**Hand-over after the visit: robot vacuum with self-emptying tower**

The customer is an appliance brand that sells through electronics chains. The chains reopen the price every January, so this has to be a middle-priced product that stays cheap to build. They plan 50,000 sets a year.

They want a household robot that vacuums and wipes the floor with water in one pass. It then returns to a tower that charges it and empties its dust. Their buyers have pets and little patience.

What they asked for:

- The robot passes under furniture with 110 mm of clearance, and turns round in a gap of 400 mm.
- Docked, the set fits a floor space of 510 x 360 mm and is no higher than 340 mm with everything shut.
- The set weighs at most 5.5 kg.
- It cleans 90 m² on one charge, in planned lanes and also in dark rooms. It is full again within 8 hours.
- It has 4,000 Pa of suction in the robot and 17,000 Pa for emptying. The set draws 820 W at 230 V.
- The robot holds 200 ml of dust from a bad day. An average day brings 60 ml, and nobody should touch dust for a month.
- It crosses bevelled door strips 10 mm high, and never drives down a stair.
- Hair comes off the pick-up without tools. A blocked dust path can be opened at home with a screwdriver.
- The tower is double insulated, to EN 60335-1 and 60335-2-2. It takes the brand's own cord, which ends in an IEC 60320 C17 connector.

The maker is an ordinary appliance contractor. It has moulding, a tool room, presses and assembly lines, and the usual suppliers of castings, turned and sheet-metal parts, rubber, foam, springs, motors, electronics, textiles and packaging.

The designer's answer:

**What the numbers ask for**

Three loads shape the set. The robot weighs about 2.4 kg, so its wheels and caster share up to 24 N. The tower pulls 17 kPa, which puts about 540 N on the front wall of its dust chamber (0.21 x 0.153 m) and as much again on the lid. The third is the energy for 90 m².

**A round robot with one drawer**

A D-shaped body reaches further into corners. At 325 mm wide, though, its front corners would sweep a circle of 460 mm, and the gap is 400. A round body of 325 mm with its axle 9 mm behind the centre sweeps only about 346.

A camera could map the rooms, but not dark ones. A spinning lidar can, and costs height: the top plate lies at 77 mm and the turret ends at 97. The guard over the turret stands on feet above pillars of the chassis, so a knock bypasses the lidar's bearing.

Dust and water could have a container each. One drawer at the rear saves a second opening and latch, and puts the dust beside the tower. The battery sits in front.

**A tower that leans over the robot**

The dust chamber is 187 mm deep. Set wholly behind the robot, it would make the docked set about 520 mm long, over the limit. The chamber therefore overhangs the robot's rear by about 60 mm, with its underside at 125 mm.

A cyclone would save bags, but someone has to tip it out. A bought bag fills 130 x 150 x 130 mm, which is 2.5 litres.

**Getting the dust across**

A port in the robot's belly needs a ramp. A port in the drawer's rear tab does not, so the robot stays on the floor. The tunnel is 58 x 8.6 mm at its mouth, about 500 mm², level with the dust box's floor. A rubber flap closes it from inside the tab.

Two low arms steer the tab in. Their gap opens at 35 degrees and narrows to 1.9 mm of play on each side. At rated torque the wheels push with 2 x 0.15 N m / 0.034 m = 9 N. The tower weighs 22 N, and at a friction of 0.5 its rubber feet hold 11 N. That margin is thin, and at the peak of 0.6 N m they would push until the tyres slip, so the controller has to cap the torque while docking.

**Walls against 17 kPa**

A plain 2.6 mm ABS wall spanning 153 mm would see 6 x (0.017 x 153² / 8) / 2.6² = 44 MPa, about where ABS yields. Seven full-height ribs each on the front and rear walls, 24 mm apart, bring a strip down to about 9 MPa (1,190 N mm on a section modulus of about 135 mm³). A plain wall as good would be about 6 mm thick, and slow to cool in the mould. The lid's own ribs have still to be worked out under its 540 N. The lid floats 0.6 mm on its hinge pins, so it lies evenly on its gasket until the vacuum draws it down to the rim.

**Wheels that follow the floor**

Fixed wheels lose their grip once the belly rides on a strip. Each wheel therefore hangs on a sprung arm and can drop 22 mm. The motor lies on the arm's pivot, so its leads hardly move.

Four spur stages of module 0.6 give 51:1. A 5,600 rpm motor then turns the wheel at up to 110 rpm, and 85 rpm is needed for 0.30 m/s. Lifting half the robot over a square 10 mm edge takes 12 N x 24 mm = 0.29 N m, against a peak of 0.6.

At that peak the last pinion carries 0.6 / 0.0111 = 54 N, or about 55 MPa in its teeth (5.5 wide, form factor 0.3). That gear is glass-filled nylon. The gears alternate between acetal and nylon, so no two alike rub.

**A roller that floats**

The main roller carries two rubber blades and two bristle strips. A roller fixed in the chassis would miss hollows and jam on rugs. This one hangs in a housing that sinks 2 mm and rises 5, and a TPE bellows leads its air to the drawer.

A belt and one gear stage give 6.9:1 from a 9,500 rpm motor, enough for 1,200 rpm. There is no encoder; the motor's current has to show a jam. Two finger latches release the frame, and the roller lifts out.

**Energy**

Four 18650 cells hold 2.6 Ah at 14.4 V. At 3.4 A that lasts 46 minutes. At 0.30 m/s and 142 mm of bristle, the robot sweeps 118 m² without overlap. Charging at 0.59 A takes 4.4 hours plus the tail.

**Materials and moulds**

At 50,000 sets a year, moulding suits nearly every shape. Shells are ABS, the wheel arms PC-ABS, windows PC. Base, lower housing and motor shroud, which surround the mains parts, are flame-retardant ABS, and so are the suction duct and the dust chamber with its rim.

Walls are about 2 mm with 0.6 degrees of draft, and inside corners are rounded. Slides form the grille, the vents and the drawer's tunnel. Axles and knurled pins are headed from wire, and flat seals are cut from foam sheet.

With the yearly price talks in mind, both wheel arms share covers, gears, hubs and tyres; only cases and carriers are handed. One screw size, 2.9 x 9.5, serves ten kinds of joint.

**Bought parts and wiring**

Motors, blower, pump, battery, ranging module, filter and bag are bought. Four circuits of a slip ring feed the lidar. The roller motor's leads hang in a free loop.

In the tower, mains wires stay in the lower part. Only the bag switch's low-voltage pair goes up, through a grommet. The vacuum motor runs only while a bag presses that switch.

**Building and opening it**

Wheel arms, roller module, caster and lidar are built aside. The caster goes into the chassis from below, then wheel arms, roller module, blower, main board and lidar from above. Then come the drawer, the top shell and the bumper. Battery, roller and side brush follow from below. The tower goes up from its base.

Two screws free the battery hatch, and two more a cover under the tower, where the dust path bends upward.

**Check against the brief**

- Clearance 110 mm: met, 97.
- Gap 400 mm: met. The front of the bumper sweeps a circle of 346; only soft side-brush bristles reach further.
- Docked 510 x 360 x 340 mm: met, about 456 x 325 x 300, with 54 mm left behind for the cord's connector.
- Mass 5.5 kg: 4.6 estimated, to be weighed.
- 90 m²: to be tested. 118 leaves a quarter for overlap and turns.
- Lanes in dark rooms: to be tested.
- Vacuuming and wiping in one pass: to be tested. The wet pad follows the roller, but how evenly its two outlets wet it is open.
- Recharge in 8 hours: met by calculation.
- Suction 4,000 and 17,000 Pa: met by the fans' ratings; the flow through ducts and filters is to be tested.
- 820 W: not shown. The motor takes 800, and the supply gives out up to 20, so with its losses it draws more. Charging has to pause while the tower empties, and the draw be measured.
- 200 ml of dust: met by volume, as 108 x 64 x 42 mm beside the filter is 290. Whether the inlet flap still opens in that much dust is to be tested.
- A month without touching dust: met by volume, 1.8 litres into 2.5. Whether the dust box empties fully is to be tested.
- Door strips of 10 mm: to be tested. The mop holder rides 4 mm above the floor and cannot lift, so a square front edge would catch on a strip whose bevel is less than 6 mm high. Its front therefore turns up like a ski's, by 20 degrees over 9.5 mm. The edge lies at 4 + 9.5 x tan 20° = 7.5 mm, where a bevel of 2.5 mm lifts it. The tail then rides over while the sprung wheels drop 10 x 116 / 165 = 7 of their 22 mm (lengths from the caster's contact); whether they keep their grip is to be tested. The two finger tabs of the roller's frame meet the strip before the mop does. They hang 6.1 mm above the floor with a square front, so they need a bevel of 10 - 6.1 = 3.9 mm, and a push from the front is what opens their latches. They need a fixed ramp ahead of them, which isn't in the model yet; whether the frame then stays shut on a strip is to be tested.
- Stairs: to be tested. The front sensor looks 37 mm ahead of the caster's contact, which is 0.12 s at 0.30 m/s. No sensor looks down at the rear, where the mop would block its view, so the robot may back only over floor that its front sensors have just seen. Since it docks tail first, it drives up nose first to 20 mm from the tower's arms, turns, runs out and backs in on the same line. On the way up its outer sensors look 78 mm ahead of the wheels, and docked, the wheels stand 65 mm further in than where it turned. If the sensors see a drop there, it does not dock.
- Hair without tools: to be tested. The main roller lifts out by hand, but hair wound round its ridges must also pull off without scissors. On the side brush a screw would call for a tool, so the brush's soft hub snaps onto a necked shaft. It stretches from 4.3 to 5.0 mm, or by 16%, which TPE bears each time. Its hold, and the pull that frees it, are to be tested.
- Blocked path: met at the bend and riser, with two screws. The rest opens by hand, with roller, drawer and bag out, but the duct behind the roller (11 mm high) and the drawer's tunnel (8.6 mm) are too low for a finger, so a clog there has to be pushed out with a stick.
- EN 60335 and double insulation: to be tested. The suction duct and the dust chamber's floor are both close to the motor, where plain ABS could burn on. The duct with its welded cover, and the whole chamber, which is one moulding with its floor, therefore take the lower housing's flame-retardant ABS, at a higher material cost. The rim takes it too, so that like is welded to like. The C18 inlet takes the cord.
- Price: not costed. Parts and moulds have to be costed at 50,000 sets a year, and the customer has to be asked for a target.

The weak spots are my own trades. The mop has no sprung float, and wipes only by a pile 1 mm thicker than its room. The tower may creep if the robot docks hard.

design.py (build123d, millimetres) builds the pieces and their assembly, and ends with product, the parts list, where each made piece names the folder of its shop programs. Part 1 of 5:

FILE: design.py
"""Lidar robot vacuum with mop drawer, docked tail first at its emptying tower. The robot drives toward -x."""
import math
from functools import cache

from build123d import *


DRAFT = 0.6
LEAN = math.tan(math.radians(DRAFT))
SHUT_OFF = 5.0  # the draft of an edge along which a mould's halves shut on each other
SHUT_LEAN = math.tan(math.radians(SHUT_OFF))
LEAST_SHUT_OFF = 3.2  # on tall edges
WALL = 2.0
THIN = 1.8
THICK = 2.6
SIDES = (-1, 1)  # left, right
BIG = 2.9  # thread-forming screws, ISO 7049
SMALL = 2.2
TINY = 1.9
PILOT = {BIG: 2.3, SMALL: 1.7, TINY: 1.5}
CLEAR = {BIG: 3.2, SMALL: 2.5}
BOSS = {BIG: 5.8, SMALL: 4.6, TINY: 4.2}
SUNK_HEAD = 1.1  # the height of a countersunk head, ISO 7050 ST2.2
COVE = 1.0  # the inside corner between two walls: half a wall
ROOT = 0.6  # at the foot of a rib or a boss
GASKET = 3.0  # closed-cell foam, squeezed by a third
SQUEEZE = 1.0
GLUE_PLAY = 0.05

# Body
BODY_R = 162.5
INNER_R = 159.7
HEIGHT = 97.0
FLOOR_Z = 10.0
SEAM_Z = 27.0
DECK_Z = 75.5
PLATE_Z = DECK_Z + THIN
SPLIT_X = 17.0  # the side walls begin here, behind the bumper
FLAT_R = 122.0
STEP_R = 139.0
STEP_Z = 17.0
LEDGE_R = 149.0
LEDGE_Z = 24.0
HORN_X = 107.0  # the underside rises over the tower's arms
RELIEF_X = 82.0
RELIEF_Z = 26.0
RELIEF_TOP = 35.5
DECK_FRONT_R = 152.0
PLATE_FRONT_R = 141.0
PLATE_REAR_R = 158.0
BAND_Z = 66.0
SHELL_SCREWS = [(x, s * y) for x, y in ((-128, 65), (-63, 80), (90, 126)) for s in SIDES]
SHELL_SEAT_Z = 52.0
FRONT_WALLS = ((118, 148), (170, 190), (212, 242))  # arcs behind the bumper
FRONT_WALL_TOP = 44.0
RIB_T = 1.4
RIB_TOP = 27.0
FLOOR_RIBS = (((-106, -54), (-106, -23)), ((-106, -54), (-63, -80)), ((-106, -54), (-124, -61)), ((-58, -56), (-63, -80)),
              ((-58, -56), (-73, -20)), ((-73, -20), (-73, 14)), ((-73, -20), (-90, -7)), ((-58, -56), (-24, -56)),
              ((-73, -20), (-24, -20)), ((-24, -56), (-24, 14)), ((-63, -80), (-86, -107)),
              *[((-131, s * 30), (-125.4, s * 20.7)) for s in SIDES], *[((53.2, s * 124), (76, s * 108)) for s in SIDES],
              *[((53.2, s * 124), (64, s * 146)) for s in SIDES])
GRILLE_FROM = 13.5
GRILLE_TO = 33.7
GRILLE_Z = 39.7
GRILLE_PITCH = 5.3
GRILLE_D = 2.4
GRILLE_COLUMNS = 12
GRILLE_ROWS = 6
PLATE_HOOKS = [(x, s * y) for x, y in ((-98, 92), (32, 146), (120, 85)) for s in SIDES]
HOOK_Z = 66.0
KEY_X = -77.0
KEY_R = 37.0
KEYS = [(-97, s * 14) for s in SIDES]
KEY_SWITCH_H = 2.5  # a PTS810 tactile switch
KEY_PEGS = [(-74, s * 30) for s in SIDES]  # the left one stands in a hole, the right one in a slot
KEY_SLOT = (3.0, 4.2)
KEY_BOARD = (-97, 0)
KEY_BOARD_SIZE = (24, 56, 1.2)
KEY_BOARD_Z = 68.5
KEY_BOARD_HOLES = [(0, s * 24) for s in SIDES]
CONTACT_Y = 55.0
CONTACT_Z = 70.0
CONTACT_W = 16.0
CONTACT_T = 0.4
CONTACT_ANGLE = math.degrees(math.asin(CONTACT_Y / BODY_R))
CONTACT_R = 161.8
CONTACT_GRIP = 2.0
CLIP_R = 0.88
CLIP_LEG = 5.5
CLIP_Z = BAND_Z + 1.2
LABEL = (-86, -23, -55, 1)
CREASE_X = -4.0  # the line across the top plate, which bows round the turret
CREASE_R = 56.0
BROW_Y = 68.0  # the band steps in over the drawer's grips
BROW_Z = 72.0
BROW_DEPTH = 0.4
BROW_RUN_OUT = 25.0  # its inner end is bevelled for the mould's slide
BAFFLE_X = -4.0  # closes the gap behind the bumper
EYE = (149.0, 16.0)  # the two rear infrared receivers, each down a tunnel of its own
EYE_SIZE = (4.0, 7.0, 5.0)
ANTENNA = (-134.0, -22.0)
ANTENNA_SIZE = (9.0, 30.0, 0.3)

# Bumper
BUMPER_END_X = 10.0
BUMPER_Z = 28.0
BUMPER_TOP = 78.5
BUMPER_WALL = 2.4
BUMPER_RIM_R = 147.0
BUMPER_TRAVEL = 4.0
WINDOW_X = -39.0
RECESS_X = -26.0
RUB_Z = 36.0
WINDOW_Z = 42.5
WINDOW_TOP = 65.5
WINDOW_T = 1.2
STRIP_R = 145.0
STRIP_Z = 20.0
STRIP_SCREW_R = 157.0
STRIP_SCREW_ANGLES = (12.5, 42.5, 83.0)
STRIP_SEAT_Z = 24.5
BUMPER_RIBS = (-60, -28, 0, 28, 60)
RECEIVER_Y = 11.0
PEG_X = -142.5
PEG_Y = 48.0
PEG_L = 4.0
PEG_W = 6.0
BUMPER_SPRING_Z = 36.0
BUMPER_SPRING_L = 18.0
CLIFF_R = 144.5
CLIFF_ANGLES = (118.5, 180.0, 241.5)
CLIFF_SIZE = (11.0, 29.0)
CLIFF_Z = 17.0
CLIFF_TOP = 29.0
CLIFF_BOARD_SIZE = (9.0, 26.0, 1.0)
CLIFF_EYE = 6.0
CLIFF_EAR = (0, 17.8)
SEPTUM_T = 1.6  # the chassis' opaque wall between a cliff sensor's two eyes
RANGER_ANGLES = (108.0, 193.0)  # the wall sensor on the right, and the sensor for low things ahead
RANGER_R = 146.8
RANGER_Z = 44.5
RANGER_SIZE = (5.2, 8.0, 18.9)

# Wheel arms, measured outward from the gear case's floor
WHEEL_R = 34.0
WHEEL_W = 18.0
WHEEL_Y = 97.5
AXLE_X = 9.0
TREAD_BLOCKS = 18
RIM_R = 29.0
ARM_Y = 116.0
ARM_SEAM = 9.0
ARM_W = 14.0
ARM_PIVOT_R = 15.5
ARM_AXLE_R = 14.0
ARM_DROP = 27.0
WHEEL_MODULE = 0.6
WHEEL_STAGES = ((11, 25), (12, 30), (12, 35), (12, 37))
SHIFT = 0.3
BACKLASH = 0.08
GEAR_X = [sum(WHEEL_MODULE * (a + b) / 2 for a, b in WHEEL_STAGES[:k]) for k in range(len(WHEEL_STAGES) + 1)]
ARM_L = GEAR_X[-1]
PIVOT_Z = 42.0
ARM_SLOPE = math.degrees(math.asin((PIVOT_Z - WHEEL_R) / ARM_L))
PIVOT_X = AXLE_X - ARM_L * math.cos(math.radians(ARM_SLOPE))
GEAR_LOW = (2.3, 5.9)  # the two planes of teeth
GEAR_HIGH = (6.4, 11.9)
WEB_LOW = GEAR_LOW[0] + 2  # the sunk faces of the wheels
WEB_HIGH = GEAR_HIGH[1] - 2.7
COLLAR_D = 3.8  # the gears' thrust collars; their gates lie outside these
ARM_SEAT_Z = ARM_SEAM + THIN
MOTOR_PITCH = 17.0  # the tapped holes of a 370 or 300 motor, and of a 385
ROLLER_MOTOR_PITCH = 16.0
ARM_SCREWS = [(x, s * y) for x, y in ((16, 10.8), (29.5, 11.2)) for s in SIDES]
SLEEVE_R = 14.0
SLEEVE_L = 27.0
STUB_D = 8.0
LUG_R = 24.0
LUG_W = 7.0
WELL_X = (-60.5, 45.5)
WELL_Y = (94.0, 131.5)
OPENING_X = -41.0
CARRIER_Z = 58.5
CARRIER_EAR = 3.0
CARRIER_SCREWS = [(-68.2, 108), (53.2, 124), (25, 139.2)]
SPRING_Y = ARM_Y + ARM_SEAM - 1.5
SPRING_POST_X = 18.0
SPRING_X = PIVOT_X - LUG_R * math.sin(math.radians(ARM_DROP / 2))
SPRING_Z = PIVOT_Z + LUG_R * math.cos(math.radians(ARM_DROP / 2))

# Subminiature long-stroke lever switch, from its two holes: free at 10.9, it trips at 8.4 +- 0.8 and is solid at 5.8
SWITCH_PITCH = 6.5
SWITCH_W = 5.8
LEVER_ROOT = (5.3, -5.4)
LEVER_L = 10.8
LEVER_W = 3.2
LEVER_HELD = 6.6
LEVER_FREE = 25.0
SWITCH_HOLES = [(0, s * SWITCH_PITCH / 2) for s in SIDES]
TERMINALS = (-5.08, 0, 5.08)  # common, normally open, normally closed
FINGER_R = 21.0  # on the arm's lug; it presses the drop switch at the end of the wheel's fall
FINGER_D = 3.0
FINGER_Y = 112.9
FINGER_SWING = FINGER_R * math.sin(math.radians(ARM_DROP / 2))
DROP_SWITCH = (PIVOT_X + FINGER_SWING + FINGER_D / 2 + LEVER_HELD, FINGER_Y - 2.6)

# Caster
CASTER = (-113.0, 0.0)
CASTER_WELL_R = 23.0
CASTER_ROOF_Z = 33.0
CASTER_TOP = 42.0
CASTER_TRAIL = 6.0
CASTER_R = 11.0
CASTER_W = 16.0
STEM_Z = 25.5
STEM_GROOVE = (CASTER_TOP - STEM_Z + 0.2, CASTER_TOP - STEM_Z + 0.85)  # for a DIN 6799 clip 3.2
STEM_L = 18.9

# Main roller
ROLLER = (8.0, 19.5)
ROLLER_R = 19.5
ROLLER_HALF = 72.0
CORE_R = 8.0
RIDGE_R = 11.5
RIDGE_W = 5.2
SLOT_W = 2.0
CORE_BORE = 12.4
BLADE_TWIST = 40.0
RIDGE_SWING = 3.4  # how far a ridge wanders to each side along its chevron
HOOD_R = 20.7
HOOD_Y = (-78.0, 79.0)
HOOD_Z = 9.0
HOOD_X = (-19.5, 44.5)
FLOAT_PIVOT = (-40.0, 26.0)
FLOAT_ARM_Y = 63.0
FLOAT_RANGE = 6.0
FLOAT_DROP = 2.5
CAP_SCREW = (-48.0, 67.0)
CAP_Z = 28.7
FRAME_Z = 5.0
FRAME_Y = 86.0
MOUTH_X = (-10.0, 25.0)
LATCH_Y = 73.4
TAB_Y = 48.0
CATCH_Z = 19.0
BOW_W = 7.6  # the frame's two U-shaped latches
BOW_T = 1.6
BOW_X = (-25.1, -19.7)
BOW_TOP = 22.0
BOW_BARB = 1.0
BOW_TAB_Z = (6.1, 8.1)
SCRAPER_X = 33.0
SCRAPER_T = 1.2
SCRAPER_SCREWS = (-67, -22.5, 22.5, 67)
LINT_PAD_Y = 50.0
ROLLER_MODULE = 0.7  # GT2 belt of 100 mm
ROLLER_TEETH = (12, 26)
BELT_TEETH = (12, 38)
BELT_PITCH = 2.0
BELT_CENTRES = 23.5
BELT_TAKE_UP = 0.5  # the motor slides this far each way in its slots
GT2_GROOVE = (0.76, 0.58)  # depth and radius
DRIVE_ANGLE = 55.0
IDLER_U = ROLLER_MODULE * sum(ROLLER_TEETH) / 2
MOTOR_U = IDLER_U + BELT_CENTRES
DRIVE_CASE_R = 15.0
DRIVE_CASE_H = 11.5
DRIVE_SCREWS = [(IDLER_U + 14, s * 18.4) for s in SIDES]
DUCT_HALF = 30.0
DUCT_Z = (24.0, 38.0)
SPIGOT_X = 35.0
BARB_X = 32.6  # keeps the bellows' cuff on the outlet
BARB_HALF = 24.0
BELLOWS_FOLDS = 3
FOLD_PITCH = 4.0
FOLD_DEPTH = 2.8
NOTCH_HALF = DUCT_HALF + 3.6  # the bellows' seat in the bay wall
NOTCH_Z = (21.2, 40.5)
NOTCH_DRAFT = 3.0
COMB_POCKETS = [6.2 * k - 15.5 for k in range(6)]  # the ribbed field behind the hood

# Side brush
BRUSH = (-86.0, 92.0)
BRUSH_R = 72.0
BRUSH_ARM_R = 38.0
BRUSH_PHASE = 35.0
BRUSH_SQUARE = (5.0, 4.2)  # the shaft's square end, and the neck into which the brush's soft hub snaps
BRUSH_CORE_Z = 11.3  # the hub is cored out from below
TUFT_DROOP = 5.6
DISH = (-78.0, 89.0)
DISH_R = 33.0
DISH_Z = 19.0
BRUSH_MOTOR = (-13.0, -18.0)
BRUSH_SCREWS = [(4, -25), (17, -4), (7, 14)]
BRUSH_SEAT_Z = 30.0

# Battery
BATTERY = (-59.5, 35.5)  # four 18650 cells, two by two
BATTERY_SIZE = (70.0, 38.0, 37.5)
HATCH = (-105.0, -22.0, 5.0, 58.0)
HATCH_SCREWS = [(-85, 10), (-37, 10)]
HATCH_TONGUES = (-53, -32)  # hold the edge that has no screws
TONGUE_W = 10.0
TONGUE_L = 3.0
HATCH_SEAT_Z = 13.2
HATCH_BOSS_Z = 15.0
BATTERY_ROOF_Z = 51.0

# Lidar
LIDAR = (-38.0, 0.0)
TURRET_R = 36.5
TURRET_SLOT = 91.5
RING_R = 39.3
RING_IN = TURRET_R + 0.7  # wide enough for a shut-off of 3 degrees between ring and cap
RING_Z = 79.0
GUARD_Z = 68.0
TURRET_POSTS = (60, 180, 300)
ROTOR_R = 30.0
LENS_Z = 85.5
LENS_ANGLE = 217.0
LASER_Y = -17.0
MODULE_PEGS = [(0, s * 14) for s in SIDES]
INDEX_R = 20.9  # the toothed ring by which the ranging module counts its angle
INDEX_TEETH = 15
LIDAR_Z = 56.0
LIDAR_BEARING_Z = 60.0
LIDAR_BELT_Z = 64.5
TABLE_Z = 69.6
LIDAR_MOTOR = (-8.0, -44.3)
LIDAR_PULLEYS = (26.0, 6.0)
CORD_D = 1.5
LIDAR_SCREWS = [(-35, 19), (-35, -20), (10, 52), (-20, -56)]
GUARD_SCREWS = [(x, s * y) for x, y in ((-31, 31), (13, 42)) for s in SIDES]  # each over a pillar of the chassis
SLIP_RING_D = 12.4
SLIP_RING_Z = (50.0, 66.0)

# Main board, blower, speaker
BOARD = (-109.0, 0.0)
BOARD_SIZE = (62.0, 116.0, 1.6)
BOARD_Z = 56.0
BOARD_HOLES = [(x, s * y) for x, y in ((-22, 30), (3, 54)) for s in SIDES]
# Sockets on the main board: JST VH (10 A) for the battery, XH (3 A) for the roller, PH (2 A) for wheels, blower, lidar, charge and rangers;
# ZH, GH and PicoBlade (1 A) for the rest, so that no two unlike leads have the same plug
SOCKETS = {
    "left wheel": (17.5, -53), "lidar": (14, -46), "blower": (26, -44), "roller": (26.3, -33.5), "keys": (-10, -53),
    "left cliff": (-16.5, -46), "ranger ahead": (-27, -22), "front cliff": (-26.5, 0), "right cliff": (-16.5, 46), "wall ranger": (-19, 53),
    "side brush": (-8, 53), "right wheel": (17.5, 53), "battery": (21.8, 42), "charge": (9.5, 46), "pump": (2, 46.5), "speaker": (-5.5, 46),
    "docking": (27, 19),
}
SOCKET_H = 6.0
RADIO = (-13.0, -15.0)
BATTERY_SLOT = (-56.0, 44.0)
BLADES = (-4, 0, 4)  # wipe into the pack, so that no jolt opens them
BLADE_SIZE = (0.8, 3.5, 5.0)
BATTERY_SLOT_SIZE = (13.0, 5.0)
OPTO_X = PEG_X + PEG_L + 1.8
BLOWER = (79.0, -91.0)
BLOWER_R = 27.0
BLOWER_Z = 50.5
BLOWER_TOP = 71.0
BLOWER_SCREWS = [(-22, 21), (21, 22), (21, -23)]
OUTLET_ANGLE = -110.0
OUTLET_R = 36.0
SPEAKER = (88.0, 92.0)
SPEAKER_D = 28.0
PUMP_CONTACT = (72.0, 71.0)
COMB_Y = (47.5, 69.5)  # holds the long leads clear of the roller module
COMB_TOP = 72.5
COMB_SLOTS = ((49.3, 54.4, 69.0), (60.3, 67.7, 64.8))

# Drawer
BAY_X = 52.5
BAY_HALF = 63.0
SHELF_Z = 36.2
BAY_TOP = 49.0
TONGUE_Y = (37.5, 46.0)  # the drawer lies on two tongues in front and two rests behind
REST_X = (88.5, 98.5)
REST_Y = 113.6
REST_Z = 33.55
SPEAKER_TOP = SHELF_Z + THIN + 5  # the speaker faces up, and sounds through the grille and the gaps of the body
SUCTION_WINDOW = (61.0, 100.0, 38.9, 48.4)  # from the dust box to the blower
BAY_CORNERS = ((BAY_X, 86.5), (86.5, 113.7), (HORN_X, 122.8))
DRAWER_X = 53.7
TANK_R = 143.0
TANK_TOP = 35.5
TANK_SEAM = 11.8
FASCIA_TOP = 65.3
TAB_X = 162.0
TAB_HALF = 42.0
BIN_X = 122.0
BIN_HALF = 62.0
BIN_FLOOR = 18.8
BIN_TOP = 61.0
PORT_HALF = 29.0
PORT_TOP = 27.0
PORT_SEAT_X = 146.5  # the emptying flap swings wholly inside the tab
PORCH_HALF = 32.0
PORCH_Z = (16.9, 31.2)
FLAP_PEGS = [(y, 29.1) for y in (-22, 0, 22)]
FLAP_T = 1.0
FLAP_BAR = (3.8, 2.2)
GRIP_X = (111.0, 131.0)
GRIP_Z = (41.0, 61.0)
FILL = (85.0, -88.0)
PUMP = (79.0, 70.0)
PUMP_SIZE = (30.0, 15.0)
PUMP_Z = 18.8
PUMP_PORTS = [(s * 8, 0) for s in SIDES]
OUTLETS = [(87, s * 50) for s in SIDES]
MOP_PEGS = [(102, s * 88) for s in SIDES]
LATCH_X = (147.0, 158.5)
LATCH_HALF = 13.0
LATCH_FLOOR = 33.4
LATCH_Z = 46.0
LATCH_TOP = 62.0
LATCH_TRAVEL = 3.6
FILTER_X = (56.1, 119.6)
FILTER_Y = -58.1
FILTER_T = 10.0
FILTER_H = 39.0
FLAP_OPEN = 80.0
MOP_X = 47.5
MOP_HALF = 131.0
MOP_R = 156.0
MOP_T = 4.0
MOP_PILE = 1.0  # the free pad is so much thicker than its room over the floor, and wipes with about 3 N
MOP_STRAP_X = (58.0, 76.0)
SKI_X = 58.0  # ahead of here the mop turns up like a ski, and rides over door strips
SKI_ANGLE = 20.0
HOOK_TAPE = (80.0, 18.0, 0.8)
HOOK_TAPES = [(68, -60), (68, 60), (122, 0)]
HOLDER_R = 145.0
MAGNET_D = 5.0
MAGNET_T = 2.0
MAGNET_Z = 12.6

# Tower, measured from its widest place
TOWER_X = 197.0
TOWER_WALL = 2.4
SIDE_R = 200.0
CORNER_R = 22.0
FOOT_Z = 1.0
LOWER_HALF = 131.0
LOWER_FRONT = -31.0
LOWER_REAR = 92.0
FRONT_R = 440.0
SHOULDER_Z = 120.0
NECK_Z = 125.5
NECK_GATE = (30.0, 10.0)  # where the lower housing is fed
CHAMBER_GATE = (0.0, 0.0)  # and the bag housing
NECK_IN = 7.0
UPPER_HALF = 132.0
UPPER_FRONT = -95.0
UPPER_REAR = 92.5
RIM_LOW = 279.5
RIM_HIGH = 290.0
RIM_BAND = 5.0
RIM_STEP = (-16.0, 2.0)
PANEL_X = -2.0
PANEL_Z = 279.0
PANEL_DEPTH = 0.9
LID_IN = 9.2
LID_Z = 281.0
TOWER_TOP = 300.0
LID_OPEN = 100.0
HINGE = (79.5, 297.0)
HINGE_Y = 72.0
HINGE_W = 14.0
HINGE_FLOAT = 0.6  # the pins rise so far in the lugs, so that the lid lies evenly on its gasket
LID_RELIEF = 1.6
TOWER_WINDOW_Z = 58.0
TOWER_WINDOW_X = -1.5
VENT_Z = 30.5
VENT_PITCH = 4.95
VENT_H = 2.6
VENT_COUNT = 12
VENT_X = 49.0
VENT_SLOTS = ((58, 94), (98, 116))
GUIDE = (-104.0, 122.0)
GUIDE_D = 17.0
GUIDE_Z = (15.3, 19.2)
DOCK_R = 146.5
DOCK_GAP = 43.5
FUNNEL_X = -41.0  # ahead of here the gap between the arms opens out, and steers the robot's tab in
FUNNEL_ANGLE = 35.0
ARM_TOP = ((-114, 20), (-105, 26, 25), (-88, 31.5, 50), (-10, 35), (10, 35))
FOOT_X = (-58.0, 83.0)
FEET = [(x, s * 95) for x in (-30, 62) for s in SIDES]
FAN = (32.5, -62.0)
SHROUD_R = 47.0
FAN_Z = 20.0
FAN_TOP = 117.0
FAN_R = 43.0
SHROUD_SCREWS = [(-34, -41), (34, 41)]
SHROUD_Z = 12.0
FAN_INLET_D = 46.0
FAN_FILTER_R = 40.0
FAN_FILTER_T = 10.0
FILTER_SCREWS = [(s * 46, 0) for s in SIDES]
RISER = (9.0, 85.0)
RISER_SIZE = (38.0, 32.0)
RISER_TOP = 245.0
SPOUT_Z = 222.0
SPOUT_D = 31.0
RISER_SCREWS = [(s * 25, 0) for s in SIDES]
CHANNEL_SCREWS = [(-3, -22), (30, 24), (-16, 66)]
CHANNEL_X = -33.0
CHANNEL_HALF = 35.3
CHANNEL_Z = (17.0, 33.0)
CLEARING = (-4.0, 22.0, 36.0, 94.0)  # opens the duct from below, under the riser
CLEARING_SCREWS = [(9, 27), (9, 103)]
CLEARING_Z = 9.5
NECK_SCREWS = [(-5, -108), (-5, 108), (54, 15), (54, 76)]
BASE_SCREWS = [(x, s * y) for x, y in ((-22, 110), (73, 100)) for s in SIDES]
CORD_LEDGE_Z = 16.0
BAG_RIBS = (-72, -48, -24, 0, 24, 48, 72)  # they bear the vacuum, from the floor to the rim
BAG_RIB_X = (-79.0, 76.0)
BAG_RIB_T = 4.1  # at the foot
CHAMBER_RIBS = (-92, -60, -30, 0, 30, 60, 92)
LID_RIBS = (-88, -56, -28, 0, 28, 56, 88)
SEAL_IN = 14.0  # the lid seals ahead of its hinges
SEAL_X = 62.5
BASE_SEAT_Z = 56.0
NICHE_X = -18.0
NICHE_HALF = 66.0
NICHE_Z = 61.0
TOWER_BOARD_X = -22.4
TOWER_BOARD_Z = 82.0
TOWER_BOARD_SIZE = (124.0, 38.0, 1.6)
TOWER_BOARD_HOLES = [(s * 42, -12) for s in SIDES]
BEAMS = (-15, -5, 5, 15)  # the beacon's diodes: wide left, near left, near right, wide right
BEAM_Y = TOWER_BOARD_Z - CONTACT_Z
BEAM_SLITS = ((-0.15, 1.7), (1.0, 4.2))  # outward from the diode: -2 to 22 degrees for the near beams, 18 to 45 for the wide
MASK_PEGS = [(s * 24, BEAM_Y) for s in SIDES]
MASK_H = 4.7
SUPPLY = (58.0, 43.0)
RELAY = (52.0, 85.0)
MODULE_Z = 11.0
MODULE_PITCH = 36.0
INLET_Z = 31.0
TOWER_SOCKETS = {"supply": -9, "relay": 0, "bag": 9.5}
WIRE_SLOT_Z = 108.0
WIRE_HOLE = (38.0, 72.0)
MESH_T = 2.0
MESH_IN = 3.0
MESH_BEND = 69.0
MESH_LEGS = (40.0, 17.0)
MESH_Z = (26.0, 90.0)
INLET_SIZE = (27.5, 20.0)  # the cut-out of an IEC 60320 C18 inlet
INLET_DEPTH = 16.0
PIN_TRAVEL = 4.0
BAG = (-74.0, 56.0, -88.5, 61.5, 142.0, 272.0)
COLLAR_Y = 66.9  # the face of the rail, on which the collar's lip seals
COLLAR_HALF = 30.0
COLLAR_Z = (191.0, 272.0)
CARD_Y = (65.5, 66.6)
RAIL_TOP = 252.0
RAIL_LIPS = ((194, 208), (236, 250))


# ---------------------------------------------------------------- outlines and features

ACROSS = Plane.XZ  # outlines in x and z; their height runs toward -y
ALONG = Plane.YZ  # outlines in y and z; their height runs toward +x


def polar(r, angle, at=(0, 0)):
    return at[0] + r * math.cos(math.radians(angle)), at[1] + r * math.sin(math.radians(angle))


def shifted(at, by):
    return at[0] + by[0], at[1] + by[1]


def outline(*corners):
    """A face through corners (x, y) or (x, y, radius)."""
    points = [Vector(c[0], c[1]) for c in corners]
    ends = []
    for k, (corner, point) in enumerate(zip(corners, points)):
        back, on = (points[k - 1] - point).normalized(), (points[(k + 1) % len(points)] - point).normalized()
        r, half = corner[2] if len(corner) > 2 else 0, math.radians(back.get_angle(on)) / 2
        ends.append((point + back * r / math.tan(half), point + (back + on).normalized() * (r / math.sin(half) - r),
                     point + on * r / math.tan(half)) if r else (point,))
    edges = []
    for k, end in enumerate(ends):
        edges += [Edge.make_three_point_arc(*end)] if len(end) == 3 else []
        edges.append(Edge.make_line(end[-1], ends[(k + 1) % len(ends)][0]))
    return upward(Face(Wire(edges)))


def upward(face):
    return face if face.normal_at().Z > 0 else -face


def rect(x0, x1, y0, y1, r=0):
    return outline((x0, y0, r), (x1, y0, r), (x1, y1, r), (x0, y1, r))


def pad(at, w, h, r=0):
    return rect(at[0] - w / 2, at[0] + w / 2, at[1] - h / 2, at[1] + h / 2, r)


def disc(r, at=(0, 0)):
    return Face(Wire.make_circle(r, Plane((at[0], at[1], 0))))


def both_sides(*corners):
    """An outline that is symmetric about the x axis, from its corners on the +y side."""
    return outline(*corners, *[(c[0], -c[1], *c[2:]) for c in reversed(corners)])


def hull(a, ra, b, rb):
    """The outline of a taut band round two circles."""
    way = math.degrees(math.atan2(b[1] - a[1], b[0] - a[0]))
    side = math.degrees(math.acos((ra - rb) / math.dist(a, b)))
    one = [Vector(*polar(ra, way + t, a)) for t in (side, 180, -side)]
    two = [Vector(*polar(rb, way + t, b)) for t in (-side, 0, side)]
    return upward(Face(Wire([Edge.make_three_point_arc(*one), Edge.make_line(one[2], two[0]), Edge.make_three_point_arc(*two),
                             Edge.make_line(two[2], one[0])])))


def long_hole(at, w, length):
    """A slot along y."""
    return hull(shifted(at, (0, (w - length) / 2)), w / 2, shifted(at, (0, (length - w) / 2)), w / 2)


def rounded(face, r, where=lambda v: True):
    face = face.faces()[0]
    return upward(face.fillet_2d(r, [v for v in face.vertices() if where(v)]))


def prism(face, z0, z1, draft=DRAFT, on=Plane.XY):
    """The outline at height z0, carried to z1; with draft it narrows on the way."""
    solid = extrude(upward(face.faces()[0]).moved(Pos(0, 0, z0)), amount=z1 - z0, dir=(0, 0, 1), clean=False, mode=Mode.PRIVATE).solid()
    if draft:
        walls = [f for f in solid.faces() if abs(f.normal_at().Z) < 0.5]
        solid = solid.draft(walls, Plane((0, 0, z0), z_dir=(0, 0, z1 - z0)), draft)
    return solid.moved(on.location)


def slab(face, z0, z1, on=Plane.XY):
    return prism(face, z0, z1, 0, on)


def block(x0, x1, y0, y1, z0, z1):
    return slab(rect(x0, x1, y0, y1), z0, z1)


def across(face, y0, y1):
    """An outline in x and z, carried from y0 to y1."""
    return slab(face, -y0, -y1, ACROSS)


def peg(at, d, z0, z1, draft=DRAFT, on=Plane.XY):
    """A round pin or hole of diameter d at z0, narrowing toward z1."""
    plane, h = Plane((at[0], at[1], z0), x_dir=(1, 0, 0), z_dir=(0, 0, z1 - z0)), abs(z1 - z0)
    solid = Solid.make_cone(d / 2, d / 2 - h * math.tan(math.radians(draft)), h, plane) if draft else Solid.make_cylinder(d / 2, h, plane)
    return solid.moved(on.location)


def rod(at, d, z0, z1, on=Plane.XY):
    return peg(at, d, z0, z1, 0, on)


def turned(*corners, at=(0, 0)):
    """A body of revolution about an upright axis, from corners (r, z) or (r, z, radius)."""
    return revolve(outline(*corners).moved(ACROSS.location), Axis.Z, clean=False, mode=Mode.PRIVATE).solid().moved(Pos(*at))


def boss(at, root, top, screw=BIG):
    return peg(at, BOSS[screw], top, root, -DRAFT)


def pilot(at, top, toward, screw=BIG):
    """The core hole of a boss, with its lead-in."""
    way, r = math.copysign(1, toward - top), PILOT[screw] / 2
    depth = min(abs(toward - top), 8.5 * PILOT[screw])
    return turned((0, top - way * 0.01), (r + 0.3, top - way * 0.01), (r, top + way * 0.4), (r - depth * LEAN * 0.9, top + way * depth),
                  (0, top + way * depth), at=at)


def bearing_seat(at, d, floor, mouth):
    """Straight where it holds, and flared toward its mouth."""
    way = math.copysign(1, mouth - floor)
    return turned((0, floor), (d / 2, floor), (d / 2, floor + way * 2.7), (d / 2 + 0.15, mouth), (0, mouth), at=at)


def tooth_outline(teeth, module, shift, phase=0.0):
    """Involute teeth of 20 degrees; one tooth points along phase."""
    pitch, pressure = module * teeth / 2, math.radians(20)
    base, tip, root = pitch * math.cos(pressure), pitch + module * (0.9 + shift), pitch - module * (1.2 - shift)
    thick = module * (math.pi / 2 + 2 * shift * math.tan(pressure)) - BACKLASH
    involute = lambda a: math.tan(a) - a
    half = lambda r: math.degrees(thick / (2 * pitch) + involute(pressure) - involute(math.acos(min(base / r, 1))))
    edges = []
    for k in range(teeth):
        at = lambda r, side, n=k: Vector(*polar(r, phase + 360 * n / teeth + side * half(r)))
        mid = (max(root, base) + tip) / 2 - 0.15 * module
        edges += [Edge.make_three_point_arc(at(root, -1), at(mid, -1), at(tip, -1)), Edge.make_line(at(tip, -1), at(tip, 1)),
                  Edge.make_three_point_arc(at(tip, 1), at(mid, 1), at(root, 1)), Edge.make_line(at(root, 1), at(root, -1, k + 1))]
    return upward(Face(Wire(edges)))


def pulley_r(teeth):
    return teeth * BELT_PITCH / math.tau - 0.25


def pulley_outline(teeth):
    """GT2 grooves, for the belt's teeth of 0.75 mm."""
    r, (depth, radius), edges = pulley_r(teeth), GT2_GROOVE, []
    mouth, waist = math.degrees((radius + 0.08) / r), r - depth + radius
    flank = math.degrees(radius / waist)
    for k in range(teeth):
        a, step = 360 * k / teeth, 360 / teeth
        edges += [Edge.make_line(polar(r, a - mouth), polar(waist, a - flank)),
                  Edge.make_three_point_arc(polar(waist, a - flank), polar(r - depth, a), polar(waist, a + flank)),
                  Edge.make_line(polar(waist, a + flank), polar(r, a + mouth)),
                  Edge.make_three_point_arc(polar(r, a + mouth), polar(r, a + step / 2), polar(r, a + step - mouth))]
    return upward(Face(Wire(edges)))


def flat_list(shapes):
    return [solid for shape in shapes for solid in (flat_list(shape) if isinstance(shape, (list, tuple)) else shape.solids())]


def join(*shapes):
    """Adds features to the part that is being built."""
    add(flat_list(shapes))


def cut(*shapes):
    add(flat_list(shapes), mode=Mode.SUBTRACT)


def level(edge, z):
    return all(abs((edge @ t).Z - z) < 0.01 for t in (0, 0.5, 1))


def inside_corners(shape, z=None, where=lambda p: True):
    """The sharp inside edges of a shape: those at height z, and whose middles pass a test."""
    normals = {}
    for face in shape.faces():
        for edge in face.edges():
            if (z is None or level(edge, z)) and where(edge @ 0.5):
                normals.setdefault(edge, []).append(face.normal_at(edge @ 0.5))
    sharp = {edge: n[0] - n[1] for edge, n in normals.items() if len(n) == 2 and n[0].get_angle(n[1]) > 30}
    return [edge for edge, step in sharp.items() if shape.is_inside(edge @ 0.5 + step * 0.05)]


def cove(builder, r, z=None, where=lambda p: True):
    """Rounds inside corners of the part that is being built."""
    fillet(inside_corners(builder.part, z, where), r)


def eased(core, z, r=COVE):
    """A pocket with its edges at height z rounded, which leaves round inside corners."""
    core = core.solid()
    return core.fillet(r, [e for e in core.edges() if level(e, z)])


def footed(post, z, r=COVE, floor=None):
    """A wall, rib or boss with a radius at its foot, on a floor at height z; the piece of floor that carries the radius sinks into the true one."""
    if floor is None:
        box, z = post.bounding_box(), z - 0.02
        floor = block(box.min.X - r - 0.1, box.max.X + r + 0.1, box.min.Y - r - 0.1, box.max.Y + r + 0.1, z - 0.5, z)
    body = union(post, floor).solid()
    return body.fillet(r, inside_corners(body, z))


def less(shape, *others):
    return Compound(flat_list([shape.cut(*flat_list(others))]))


def common(shape, *others):
    for other in others:
        shape = Compound(flat_list([shape.intersect(other)]))
    return shape


def union(*shapes):
    first, *rest = flat_list(shapes)
    return Compound(flat_list([first.fuse(*rest)]))


def twins(*shapes):
    """Features on the right side, with their mirror images on the left."""
    return [one for shape in flat_list(shapes) for one in (shape, shape.mirror(Plane.XZ))]


def spun(shape, angle, at=(0, 0), z=0):
    return shape.moved(Pos(at[0], at[1], z) * Rot(0, 0, angle))


def swung(point, angle, about):
    """A point (x, z) after a turn that lifts what lies behind the pivot."""
    return polar(math.dist(point, about), math.degrees(math.atan2(point[1] - about[1], point[0] - about[0])) + angle, about)


# ---------------------------------------------------------------- chassis and covers

STRIP_SCREWS = [polar(STRIP_SCREW_R, 180 + s * a) for a in STRIP_SCREW_ANGLES for s in SIDES]
CLIFF_SEATS = [Rot(0, 0, a) * Pos(CLIFF_R, 0, CLIFF_TOP) * Rot(0, 0, 180 * (a > 180)) for a in CLIFF_ANGLES]
CLIFF_SCREWS = [tuple((seat * Pos(*CLIFF_EAR)).position)[:2] for seat in CLIFF_SEATS]
UNDER_DECK = DECK_Z - THICK
RELIEF_SLOPE = (RELIEF_TOP - RELIEF_Z) / (HORN_X - RELIEF_X)


def behind(x):
    """All that lies behind a cross wall at x."""
    return across(outline((x + SEAM_Z * LEAN, 0), (200, 0), (200, 60), (x - (60 - SEAM_Z) * LEAN, 60)), -200, 200)


def ahead(x):
    return block(-200, x, -200, 200, 0, 100)


def relief(rise):
    """What lies under the sloping ceiling over the tower's arms, raised by rise."""
    x = RELIEF_X - rise
    return across(outline((x - RELIEF_Z * LEAN, 0), (200, 0), (200, RELIEF_TOP + rise), (HORN_X, RELIEF_TOP + rise),
                          (x, RELIEF_Z + rise - rise * RELIEF_SLOPE, COVE + rise)),
                  -200, 200)


def seam(rise=0.0):
    """What lies under the seam between chassis and top shell."""
    kink = HORN_X - (RELIEF_TOP + WALL - SEAM_Z) / RELIEF_SLOPE
    return across(outline((-300, 0), (300, 0), (300, RELIEF_TOP + WALL + rise), (HORN_X, RELIEF_TOP + WALL + rise), (kink, SEAM_Z + rise),
                          (-300, SEAM_Z + rise)),
                  -300, 300)


@cache
def pan(inset):
    """The chassis' underside as a solid, inset for its wall."""
    top = 60 if inset else LEDGE_Z + WALL
    ledge = [(STEP_R - inset + 0.5, top)] if inset else [(STEP_R + 0.1, LEDGE_Z, COVE), (LEDGE_R, LEDGE_Z), (LEDGE_R, top)]
    front = turned((0, FLOOR_Z + inset), (FLAT_R - inset / 5, FLOOR_Z + inset, 25), (STEP_R - inset, STEP_Z + inset * 0.7, COVE * (inset == WALL)), *ledge,
                   (0, top))
    rear = turned((0, FLOOR_Z + inset), (132 - inset / 5, FLOOR_Z + inset, 20), (160 - inset * 0.7, 22.5 + inset * 0.8),
                  (BODY_R - inset * 1.1, SEAM_Z), (BODY_R - inset * 1.1 + 0.01, 40), (0, 40))
    return union(less(front, behind(SPLIT_X + inset)), common(rear, behind(SPLIT_X + inset)))


def dish(inset):
    return turned((0, 0), (DISH_R + inset / 5, 0), (DISH_R + inset / 5, FLOOR_Z + inset - 0.2),
                  (DISH_R - 10 + inset / 2, DISH_Z + inset, 8), (0, DISH_Z + inset), at=DISH)


def bay_outline(grow, end=200.0):
    (x0, y0), (x1, y1), (x2, y2) = BAY_CORNERS
    side = [(x0 - grow, y0 + grow * 0.5), (x1 - grow * 0.5, y1 + grow * 0.9),
            (min(end, x2), y2 + grow * 1.1 - max(x2 - end, 0) * (y2 - y1) / (x2 - x1))]
    return both_sides(*side, *([(end, y2 + grow * 1.1)] if end > x2 else []))


def well_outline(grow):
    return rect(WELL_X[0] - grow, WELL_X[1] + grow, WELL_Y[0] - grow, WELL_Y[1] + grow, 2 + grow)


def cliff_pocket(inset, z0, z1, back=0.0):
    return [spun(prism(pad((CLIFF_R - back / 2, 0), CLIFF_SIZE[0] + back - 2 * inset, CLIFF_SIZE[1] - 2 * inset, 3.5 - inset), z0, z1), a)
            for a in CLIFF_ANGLES]


def cliff_notch(grow):
    """Where the right cliff sensor reaches into the corner of its wheel well."""
    return spun(pad((CLIFF_R, 0), CLIFF_SIZE[0] + 2 * grow, CLIFF_SIZE[1] + 2 * grow, 1), CLIFF_ANGLES[0])


def battery_outline(grow):
    return pad(BATTERY, BATTERY_SIZE[0] + 3 + 2 * grow, BATTERY_SIZE[1] + 2 + 2 * grow, 3 + grow)


def hatch_outline(grow):
    """The hatch's edge follows the caster's well and the brush's dish; its seat is open to the well."""
    x0, x1, y0, y1 = HATCH
    return rect(x0 - grow, x1 + grow, y0 - grow, y1 + grow, 1
    ) - disc(CASTER_WELL_R + 0.2 - 3 * grow, CASTER) - disc(DISH_R + 0.6 - grow, DISH)


def notch_outline():
    """The bellows' seat, in y and z; it opens out upward."""
    top = NOTCH_HALF + (BAY_TOP + 1 - NOTCH_Z[0]) * math.tan(math.radians(NOTCH_DRAFT))
    return outline((-NOTCH_HALF, NOTCH_Z[0]), (NOTCH_HALF, NOTCH_Z[0]), (top, BAY_TOP + 1), (-top, BAY_TOP + 1))


def tongue_rooms():
    """Over the hatch's edge, where its tongues pass under the battery well's wall."""
    return [block(x - TONGUE_W / 2 - 0.4, x + TONGUE_W / 2 + 0.4, HATCH[3] - 5, HATCH[3] + 0.3, 0, FLOOR_Z + 4.2) for x in HATCH_TONGUES]


def guard_foot(p, r):
    """From a screw of the turret's guard to under its ring."""
    inward = (TURRET_R + 1.2) / math.hypot(*p)
    return hull(p, r, (p[0] * inward, p[1] * inward), 1.1)


def ranger_holder():
    """A channel on the chassis' ledge; the sensor stands on its rib."""
    half, top = RANGER_SIZE[1] / 2, RANGER_Z + 12
    return union(less(prism(rect(RANGER_R - 1.4, LEDGE_R - 0.6, -half - 1.4, half + 1.4), top, LEDGE_Z + 1, -DRAFT),
                      prism(rect(RANGER_R - 0.12, 160, -half - 0.2, half + 0.2), top + 0.1, LEDGE_Z)),
                 prism(rect(RANGER_R - 1, LEDGE_R - 0.6, -0.6, 0.6), RANGER_Z, LEDGE_Z + 1, -DRAFT))


def saddles():
    """Bearing seats of a wheel arm, half in the chassis and half in the carrier."""
    return [rod((PIVOT_X, PIVOT_Z), 2 * SLEEVE_R + 0.1, -WELL_Y[0] + 4, -WELL_Y[0] - 2, ACROSS),
            rod((PIVOT_X, PIVOT_Z), STUB_D + 0.4, -WELL_Y[1] + 2, -WELL_Y[1] - 4, ACROSS)]

def make_chassis():
    """The pan that carries everything; its walls, wells and bosses draw upward."""
    inner, spring_seat = FLOOR_Z + THICK, PEG_X + PEG_L + BUMPER_SPRING_L
    hatch_z = FLOOR_Z + THIN
    posts = [(shifted(BOARD, p), BOARD_Z, BIG) for p in BOARD_HOLES] + [(shifted(LIDAR, p), LIDAR_Z, SMALL) for p in LIDAR_SCREWS]
    posts += [((x, s * y), PIVOT_Z, BIG) for x, y in CARRIER_SCREWS for s in SIDES]
    posts += [(shifted(BRUSH, p), BRUSH_SEAT_Z, BIG) for p in BRUSH_SCREWS]
    posts += [((CAP_SCREW[0], s * CAP_SCREW[1]), CAP_Z, SMALL) for s in SIDES]
    float_stop = swung((-28.1, FLOAT_PIVOT[1] - 4), -FLOAT_DROP, FLOAT_PIVOT)
    on_roof = lambda p: battery_outline(WALL).is_inside((*p, 0))
    with BuildPart() as chassis:
        join(less(common(pan(0), seam(), ahead(HORN_X)), dish(0), relief(0)))
        cut(less(pan(WALL), dish(WALL), relief(WALL), rod((0, 0), 400, 0, inner)))
        # walls, wells and bosses that stand on the floor
        standing = [
            footed(prism(bay_outline(2.2, HORN_X), FLOOR_Z, BAY_TOP), inner),
            footed(prism(battery_outline(2.2), FLOOR_Z, BATTERY_ROOF_Z + WALL), hatch_z + THIN,
                   floor=slab(rect(HATCH[0] - 1.7, HATCH[1] + 3, HATCH[2] - 1.7, HATCH[3] + 1.7, 2), FLOOR_Z, hatch_z + THIN)),
            footed(peg(CASTER, 2 * CASTER_WELL_R + 4, FLOOR_Z, CASTER_ROOF_Z + WALL), inner),
            twins(footed(less(prism(well_outline(WALL), PIVOT_Z, FLOOR_Z, -DRAFT), prism(well_outline(0), PIVOT_Z + 1, FLOOR_Z - 1)), inner)),
            twins(prism(rect(spring_seat, spring_seat + 1.6, PEG_Y - 6, PEG_Y + 6), BUMPER_SPRING_Z + 5, FLOOR_Z, -DRAFT),
                  prism(rect(spring_seat - 9, spring_seat + 1, PEG_Y - 0.7, PEG_Y + 0.7), BUMPER_SPRING_Z - 3.2, FLOOR_Z, -DRAFT),
                  [prism(pad((spring_seat - 4, PEG_Y + s * 3.9), 10, 1.2), BUMPER_SPRING_Z + 3, FLOOR_Z, -DRAFT) for s in SIDES]),
            twins(prism(rect(CAP_SCREW[0], FLOAT_PIVOT[0] + 6, CAP_SCREW[1] - 1.3, CAP_SCREW[1] + 1.3), CAP_Z, FLOOR_Z, -DRAFT),
                  prism(pad((float_stop[0] - 0.9, FLOAT_ARM_Y - 0.5), 1.8, 5), float_stop[1], FLOOR_Z, -DRAFT)),
            [peg(p, 9.4, SHELL_SEAT_Z, FLOOR_Z, -DRAFT) for p in SHELL_SCREWS],
            [boss(p, BATTERY_ROOF_Z if on_roof(p) else FLOOR_Z, z, d) for p, z, d in posts],
            [prism(rect(x - 7, x + 4.7, y - 4.7, y + 5, 2), FLOOR_Z, 17) for x, y in HATCH_SCREWS],
            [boss(p, 16, 21, SMALL) for p in HATCH_SCREWS],
            [prism(guard_foot(p, 1.4).moved(Pos(*LIDAR)), LIDAR_Z, BATTERY_ROOF_Z if on_roof(shifted(LIDAR, p)) else FLOOR_Z, -DRAFT)
             for p in GUARD_SCREWS],
        ]
        standing += [footed(prism(hull(a, RIB_T / 2, b, RIB_T / 2), RIB_TOP, FLOOR_Z, -DRAFT), inner, ROOT) for a, b in FLOOR_RIBS]
        above_floor = less(union(common(pan(1), seam()), rod((0, 0), 2 * INNER_R, LEDGE_Z + 1, 70)), dish(1), relief(1))
        join(common(union(standing), above_floor))
        join(cliff_pocket(0, LEDGE_Z + 1, CLIFF_TOP, 1.5),
             cliff_pocket(0, LEDGE_Z + 1, CLIFF_Z, 1.5),
             footed(peg(CASTER, 9, CASTER_ROOF_Z, CASTER_TOP), CASTER_ROOF_Z + WALL),
             [spun(ranger_holder(), a) for a in RANGER_ANGLES],
             twins(slab(rect(PEG_X - 3, -130, PEG_Y - 5.5, PEG_Y + 5.5, 2), LEDGE_Z, LEDGE_Z + WALL)))
        front_wall = less(footed(peg((0, 0), 2 * STEP_R, LEDGE_Z + 1, FRONT_WALL_TOP), LEDGE_Z + WALL - 0.02,
                                 floor=rod((0, 0), 2 * STEP_R + 3, LEDGE_Z + 1, LEDGE_Z + WALL - 0.02)),
                          pan(WALL))
        join([common(front_wall, prism(outline((0, 0), polar(200, a), polar(200, b)), LEDGE_Z, FRONT_WALL_TOP + 1))
              for a, b in FRONT_WALLS])
        # drawer bay, with the blower's plenum over its left wing and the speaker's cup over its right
        cut(eased(prism(bay_outline(0), FLOOR_Z - 1, SHELF_Z), SHELF_Z),
            prism(both_sides((BAY_X, BAY_HALF + 0.4), (HORN_X - 3, BAY_HALF + 0.4), (HORN_X + 3, BAY_HALF + 2)), FLOOR_Z - 1, BAY_TOP + 1))
        pocket = rounded(bay_outline(-0.2, HORN_X - WALL) & rect(0, 200, BAY_HALF + WALL, 200) & disc(INNER_R - WALL), 1.5)
        cut(twins(eased(prism(pocket, BAY_TOP + 0.1, SHELF_Z + THIN), SHELF_Z + THIN, 0.8)))
        cut(slab(notch_outline(), BAY_X - 4, BAY_X + 2, ALONG),
            prism(rect(*SUCTION_WINDOW[:2], -BAY_HALF - 4, -BAY_HALF + 2), BAY_TOP + 1, SUCTION_WINDOW[2]))
        cut(twins(prism(rect(BAY_X - 4, BAY_X + 2, TONGUE_Y[0] - 0.5, TONGUE_Y[1] + 0.5), BAY_TOP + 1, REST_Z)))
        join(twins(prism(rect(*REST_X, REST_Y, 130) & bay_outline(0.6), REST_Z, REST_Z - 2.4)))
        join(less(prism(rect(BAY_X - 1.7, BAY_X - 0.1, *COMB_Y), BAY_TOP - 0.5, COMB_TOP),
                  [prism(rect(BAY_X - 4, BAY_X + 2, y0, y1), COMB_TOP + 1, z) for y0, y1, z in COMB_SLOTS]))
        join([boss(shifted(BLOWER, p), SHELF_Z + 1, BLOWER_Z, SMALL) for p in BLOWER_SCREWS],
             less(peg(SPEAKER, SPEAKER_D + 3.2, SHELF_Z + 1, SPEAKER_TOP), peg(SPEAKER, SPEAKER_D + 0.2, SHELF_Z + THIN, 50, -DRAFT)))
        cut([pilot(shifted(BLOWER, p), BLOWER_Z, SHELF_Z + 1.5, SMALL) for p in BLOWER_SCREWS],
            slab(pad(PUMP_CONTACT, 12, 8), SHELF_Z - 1, SHELF_Z + 3))
        # openings for the roller, its latches and the wheels
        cut(slab(rect(HOOD_X[0] - 1, BAY_X - 2.6, -WELL_Y[0] + 2.6, WELL_Y[0] - 2.6, 1), 0, inner + 3),
            twins(rod((HOOD_X[0] - 2.5, LATCH_Y), 17, 0, inner + 1)))
        cut(twins(prism(outline((OPENING_X, WELL_Y[0] + 0.5, 2), (WELL_X[1] - 0.5, WELL_Y[0] + 0.5, 2), (WELL_X[1] - 0.5, ARM_Y + 2, 2),
                                (AXLE_X + 17, ARM_Y + 2), (AXLE_X + 17, WELL_Y[1] - 0.5, 8), (OPENING_X - 9, WELL_Y[1] - 0.5, 1),
                                (OPENING_X, WELL_Y[1] - 12)),
                        30, 0, 0)))
        cut(twins(saddles(), across(hull(FLOAT_PIVOT, 2.7, (FLOAT_PIVOT[0], 40), 2.9), CAP_SCREW[1] - 3, CAP_SCREW[1] + 3)))
        # battery well, hatch seat, caster well and label field
        cut(eased(prism(battery_outline(0), FLOOR_Z, BATTERY_ROOF_Z), BATTERY_ROOF_Z),
            slab(hatch_outline(0.3), 0, hatch_z),
            [peg(p, 7.2, FLOOR_Z, HATCH_BOSS_Z) for p in HATCH_SCREWS],
            [pilot(p, HATCH_BOSS_Z, 23, SMALL) for p in HATCH_SCREWS])
        cut(tongue_rooms(),
            [block(x - TONGUE_W / 2 - 0.4, x + TONGUE_W / 2 + 0.4, HATCH[3] + 0.3, HATCH[3] + TONGUE_L + 0.6, hatch_z, FLOOR_Z + 4.2)
             for x in HATCH_TONGUES])
        cut(eased(peg(CASTER, 2 * CASTER_WELL_R, FLOOR_Z - 1, CASTER_ROOF_Z), CASTER_ROOF_Z),
            rod(CASTER, 4.25, CASTER_ROOF_Z - 1, CASTER_TOP + 1),
            slab(rect(*LABEL, 5), 0, FLOOR_Z + 0.3))
        cut(slab(pad(BATTERY_SLOT, *BATTERY_SLOT_SIZE), BATTERY_ROOF_Z - 1, BATTERY_ROOF_Z + 3), rod(BRUSH, 11, 0, DISH_Z + 4))
        # sensor pockets, the bumper's guide slots and screw holes
        join([boss(p, LEDGE_Z + 1, CLIFF_TOP, SMALL) for p in CLIFF_SCREWS])
        cut(twins(prism(cliff_notch(0.4), PIVOT_Z + 0.1, CLIFF_TOP)), [pilot(p, CLIFF_TOP, LEDGE_Z - 0.5, SMALL) for p in CLIFF_SCREWS])
        cut(cliff_pocket(1.7, CLIFF_TOP + 0.1, CLIFF_Z - 1),
            twins(slab(rect(PEG_X, PEG_X + PEG_L + BUMPER_TRAVEL, PEG_Y - PEG_W / 2 - 0.22, PEG_Y + PEG_W / 2 + 0.22), LEDGE_Z - 1,
                       LEDGE_Z + 3)))
        septum = prism(pad((0, 0), CLIFF_SIZE[0] - 2.4, SEPTUM_T), CLIFF_Z - CLIFF_TOP, 0)
        join([seat * part for seat in CLIFF_SEATS for part in (septum, slab(pad((0, 0), CLIFF_SIZE[0] - 4, SEPTUM_T - 0.4), -0.5, 1.1))])
        cut([peg(p, 6.2, SHELL_SEAT_Z - WALL, 0, -DRAFT) for p in SHELL_SCREWS],
            [rod(p, CLEAR[BIG], SHELL_SEAT_Z - 3, SHELL_SEAT_Z + 1) for p in SHELL_SCREWS])
        cut([pilot(p, z, BATTERY_ROOF_Z - 0.5 if on_roof(p) else max(z - 25, DISH_Z + 2.5), d) for p, z, d in posts])
    return chassis.part


def wall_r(z):
    """The outer radius of the side walls, which lean in from the seam."""
    return BODY_R - (z - SEAM_Z) * LEAN


def drum(inset, top):
    return turned((0, 20), (wall_r(20) - inset, 20), (wall_r(top) - inset, top, max(1.5 - inset, 0.4)), (0, top))


def drawer_opening():
    return prism(rect(HORN_X - 0.4, 280, -280, 280), 0, BAND_Z)


def brows():
    end = math.sqrt(wall_r(BROW_Z) ** 2 - BROW_Y ** 2), BROW_Y
    inner, outer = polar(-10, -BROW_RUN_OUT, end), polar(120, -BROW_RUN_OUT, end)
    return twins(prism(outline(inner, outer, (outer[0], 250), (HORN_X - 0.4, 250), (HORN_X - 0.4, inner[1])), BAND_Z - 1, BROW_Z))


def behind_baffle(end):
    """From the baffle's leaning front edge back to a cross wall at end."""
    edge = lambda z: (BAFFLE_X + (UNDER_DECK - z) * SHUT_LEAN, z)
    return across(outline(edge(80), edge(20), (end, 20), (end, 80)), -280, 280)


GRILLE_WAY = (GRILLE_FROM + GRILLE_TO) / 2 - 90
DECK_GATE_R = 30.0  # where the deck is fed, square to the grille's way


def grille_holes():
    holes = []
    for row in range(2 * GRILLE_ROWS - 1):
        for column in range(GRILLE_COLUMNS - row % 2):
            angle = GRILLE_FROM - 90 + (column + row % 2 / 2) * (GRILLE_TO - GRILLE_FROM) / (GRILLE_COLUMNS - 1)
            holes.append(spun(rod((BODY_R * math.sin(math.radians(angle - GRILLE_WAY)), GRILLE_Z + row * GRILLE_PITCH / 2), GRILLE_D, 154,
                                  165, ALONG),
                              GRILLE_WAY))
    return holes


def make_top_shell():
    """Deck and rear side walls, screwed to the chassis from below."""
    under = UNDER_DECK
    stop = swung(polar(MOTOR_U, DRIVE_ANGLE, ROLLER), FLOAT_RANGE, FLOAT_PIVOT)
    keys = [shifted(KEY_BOARD, p) for p in KEY_BOARD_HOLES]
    with BuildPart() as shell:
        join(common(drum(0, DECK_Z), prism(rect(SPLIT_X, 200, -200, 200), SEAM_Z, 80)),
             rod((0, 0), 2 * DECK_FRONT_R, under, DECK_Z),
             common(peg((0, 0), 2 * DECK_FRONT_R, under, SEAM_Z, -DRAFT), behind_baffle(SPLIT_X + 1)))
        cut(common(drum(WALL, under), prism(rect(SPLIT_X + WALL, 200, -200, 200), SEAM_Z - 1, 80)),
            peg((0, 0), 2 * (DECK_FRONT_R - WALL), under, SEAM_Z - 1, -DRAFT))
        cut(seam(), drawer_opening(), less(Compound(brows()), peg((0, 0), 2 * (wall_r(BROW_Z) - BROW_DEPTH), BROW_Z, BAND_Z - 2)))
        # posts, hook collars, latch keeper and the roller module's top stop
        join([boss(p, under + 1, SHELL_SEAT_Z) for p in SHELL_SCREWS],
             [boss(p, under + 1, KEY_BOARD_Z + KEY_BOARD_SIZE[2], SMALL) for p in keys])
        join([prism(pad((x, y + math.copysign(1.6, y)), 12, 1.6), under + 0.1, HOOK_Z) for x, y in PLATE_HOOKS],
             prism(pad((stop[0], HOOD_Y[0] - 6), 12, 1.4), under + 0.1, stop[1] + DRIVE_CASE_R + 0.1))
        join([prism(pad((LATCH_X[1] + 0.7, s * 5), 2.6, 2), under + 0.1, BAND_Z) for s in SIDES],
             [prism(pad((65, s * 18), 110, 1.5), under + 0.1, under - 4) for s in SIDES])
        # the keeper that closes the bellows' seat, with its gussets
        join(prism(pad((BAY_X - 0.85, 0), 2.6, 40), under + 0.1, NOTCH_Z[1]),
             twins(prism(rect(BAY_X - 8, BAY_X - 1, 9.1, 10.9), under + 0.1, BAY_TOP)))
        # tunnels of the rear receivers
        tunnel = lambda grow, end: rect(EYE[0] - EYE_SIZE[0] / 2 - grow, end, EYE[1] - EYE_SIZE[1] / 2 - grow, EYE[1] + EYE_SIZE[1] / 2 + grow)
        join(twins(common(prism(tunnel(1.7, 170), under + 0.1, BAND_Z + 0.4), drum(1, 90))))
        cut(twins(prism(tunnel(0.2, 170), BAND_Z - 1, under), prism(pad((EYE[0] - 3, EYE[1]), 4, 3.2), BAND_Z - 1, under - 1)))
        # flat seats for the charging plates
        seat = lambda r0, r1, z: slab(rect(r0, r1, -CONTACT_W / 2 - 0.3, CONTACT_W / 2 + 0.3), BAND_Z - 1, z)
        join([spun(common(seat(CONTACT_R - CONTACT_GRIP - CONTACT_T, CONTACT_R - 1, under + 0.1), block(0, 200, -20, 20, BAND_Z, 90)),
                   s * CONTACT_ANGLE)
              for s in SIDES])
        cut([spun(part, s * CONTACT_ANGLE) for s in SIDES
             for part in (seat(CONTACT_R - CONTACT_T, 170, DECK_Z + 1), seat(150, 170, CLIP_Z))])
        cut([pilot(p, SHELL_SEAT_Z, under) for p in SHELL_SCREWS],
            [pilot(p, KEY_BOARD_Z + KEY_BOARD_SIZE[2], DECK_Z + 1, SMALL) for p in keys])
        cut(rod(LIDAR, 2 * RING_R + 0.6, under - 1, 80),
            [rod(p, 6, under - 1, 80) for p in KEYS],
            rod(KEY_PEGS[0], KEY_SLOT[0], under - 1, 80),
            slab(long_hole(KEY_PEGS[1], *KEY_SLOT), under - 1, 80))
        cut([slab(pad((x, y - math.copysign(0.4, y)), 9, 2.4), under - 1, 80) for x, y in PLATE_HOOKS], grille_holes())
        # room for the tips of the keys
        cut(common(slab(key_outline(0.3), 70, 80),
                   across(outline((KEY_X - 12, DECK_Z), (KEY_X - 12, 80), (KEY_X - KEY_R - 1, 80), (KEY_X - KEY_R - 1, DECK_Z - 1)), -50,
                          50)))
    return shell.part


def key_outline(grow):
    return (disc(KEY_R + grow, (KEY_X, 0)) + rect(KEY_X, LIDAR[0] - 12, -KEY_R - grow, KEY_R + grow)
    ) - disc(RING_R + 0.6 - 2 * grow, LIDAR) - rect(LIDAR[0] - 19 + grow, 0, -60, 60)
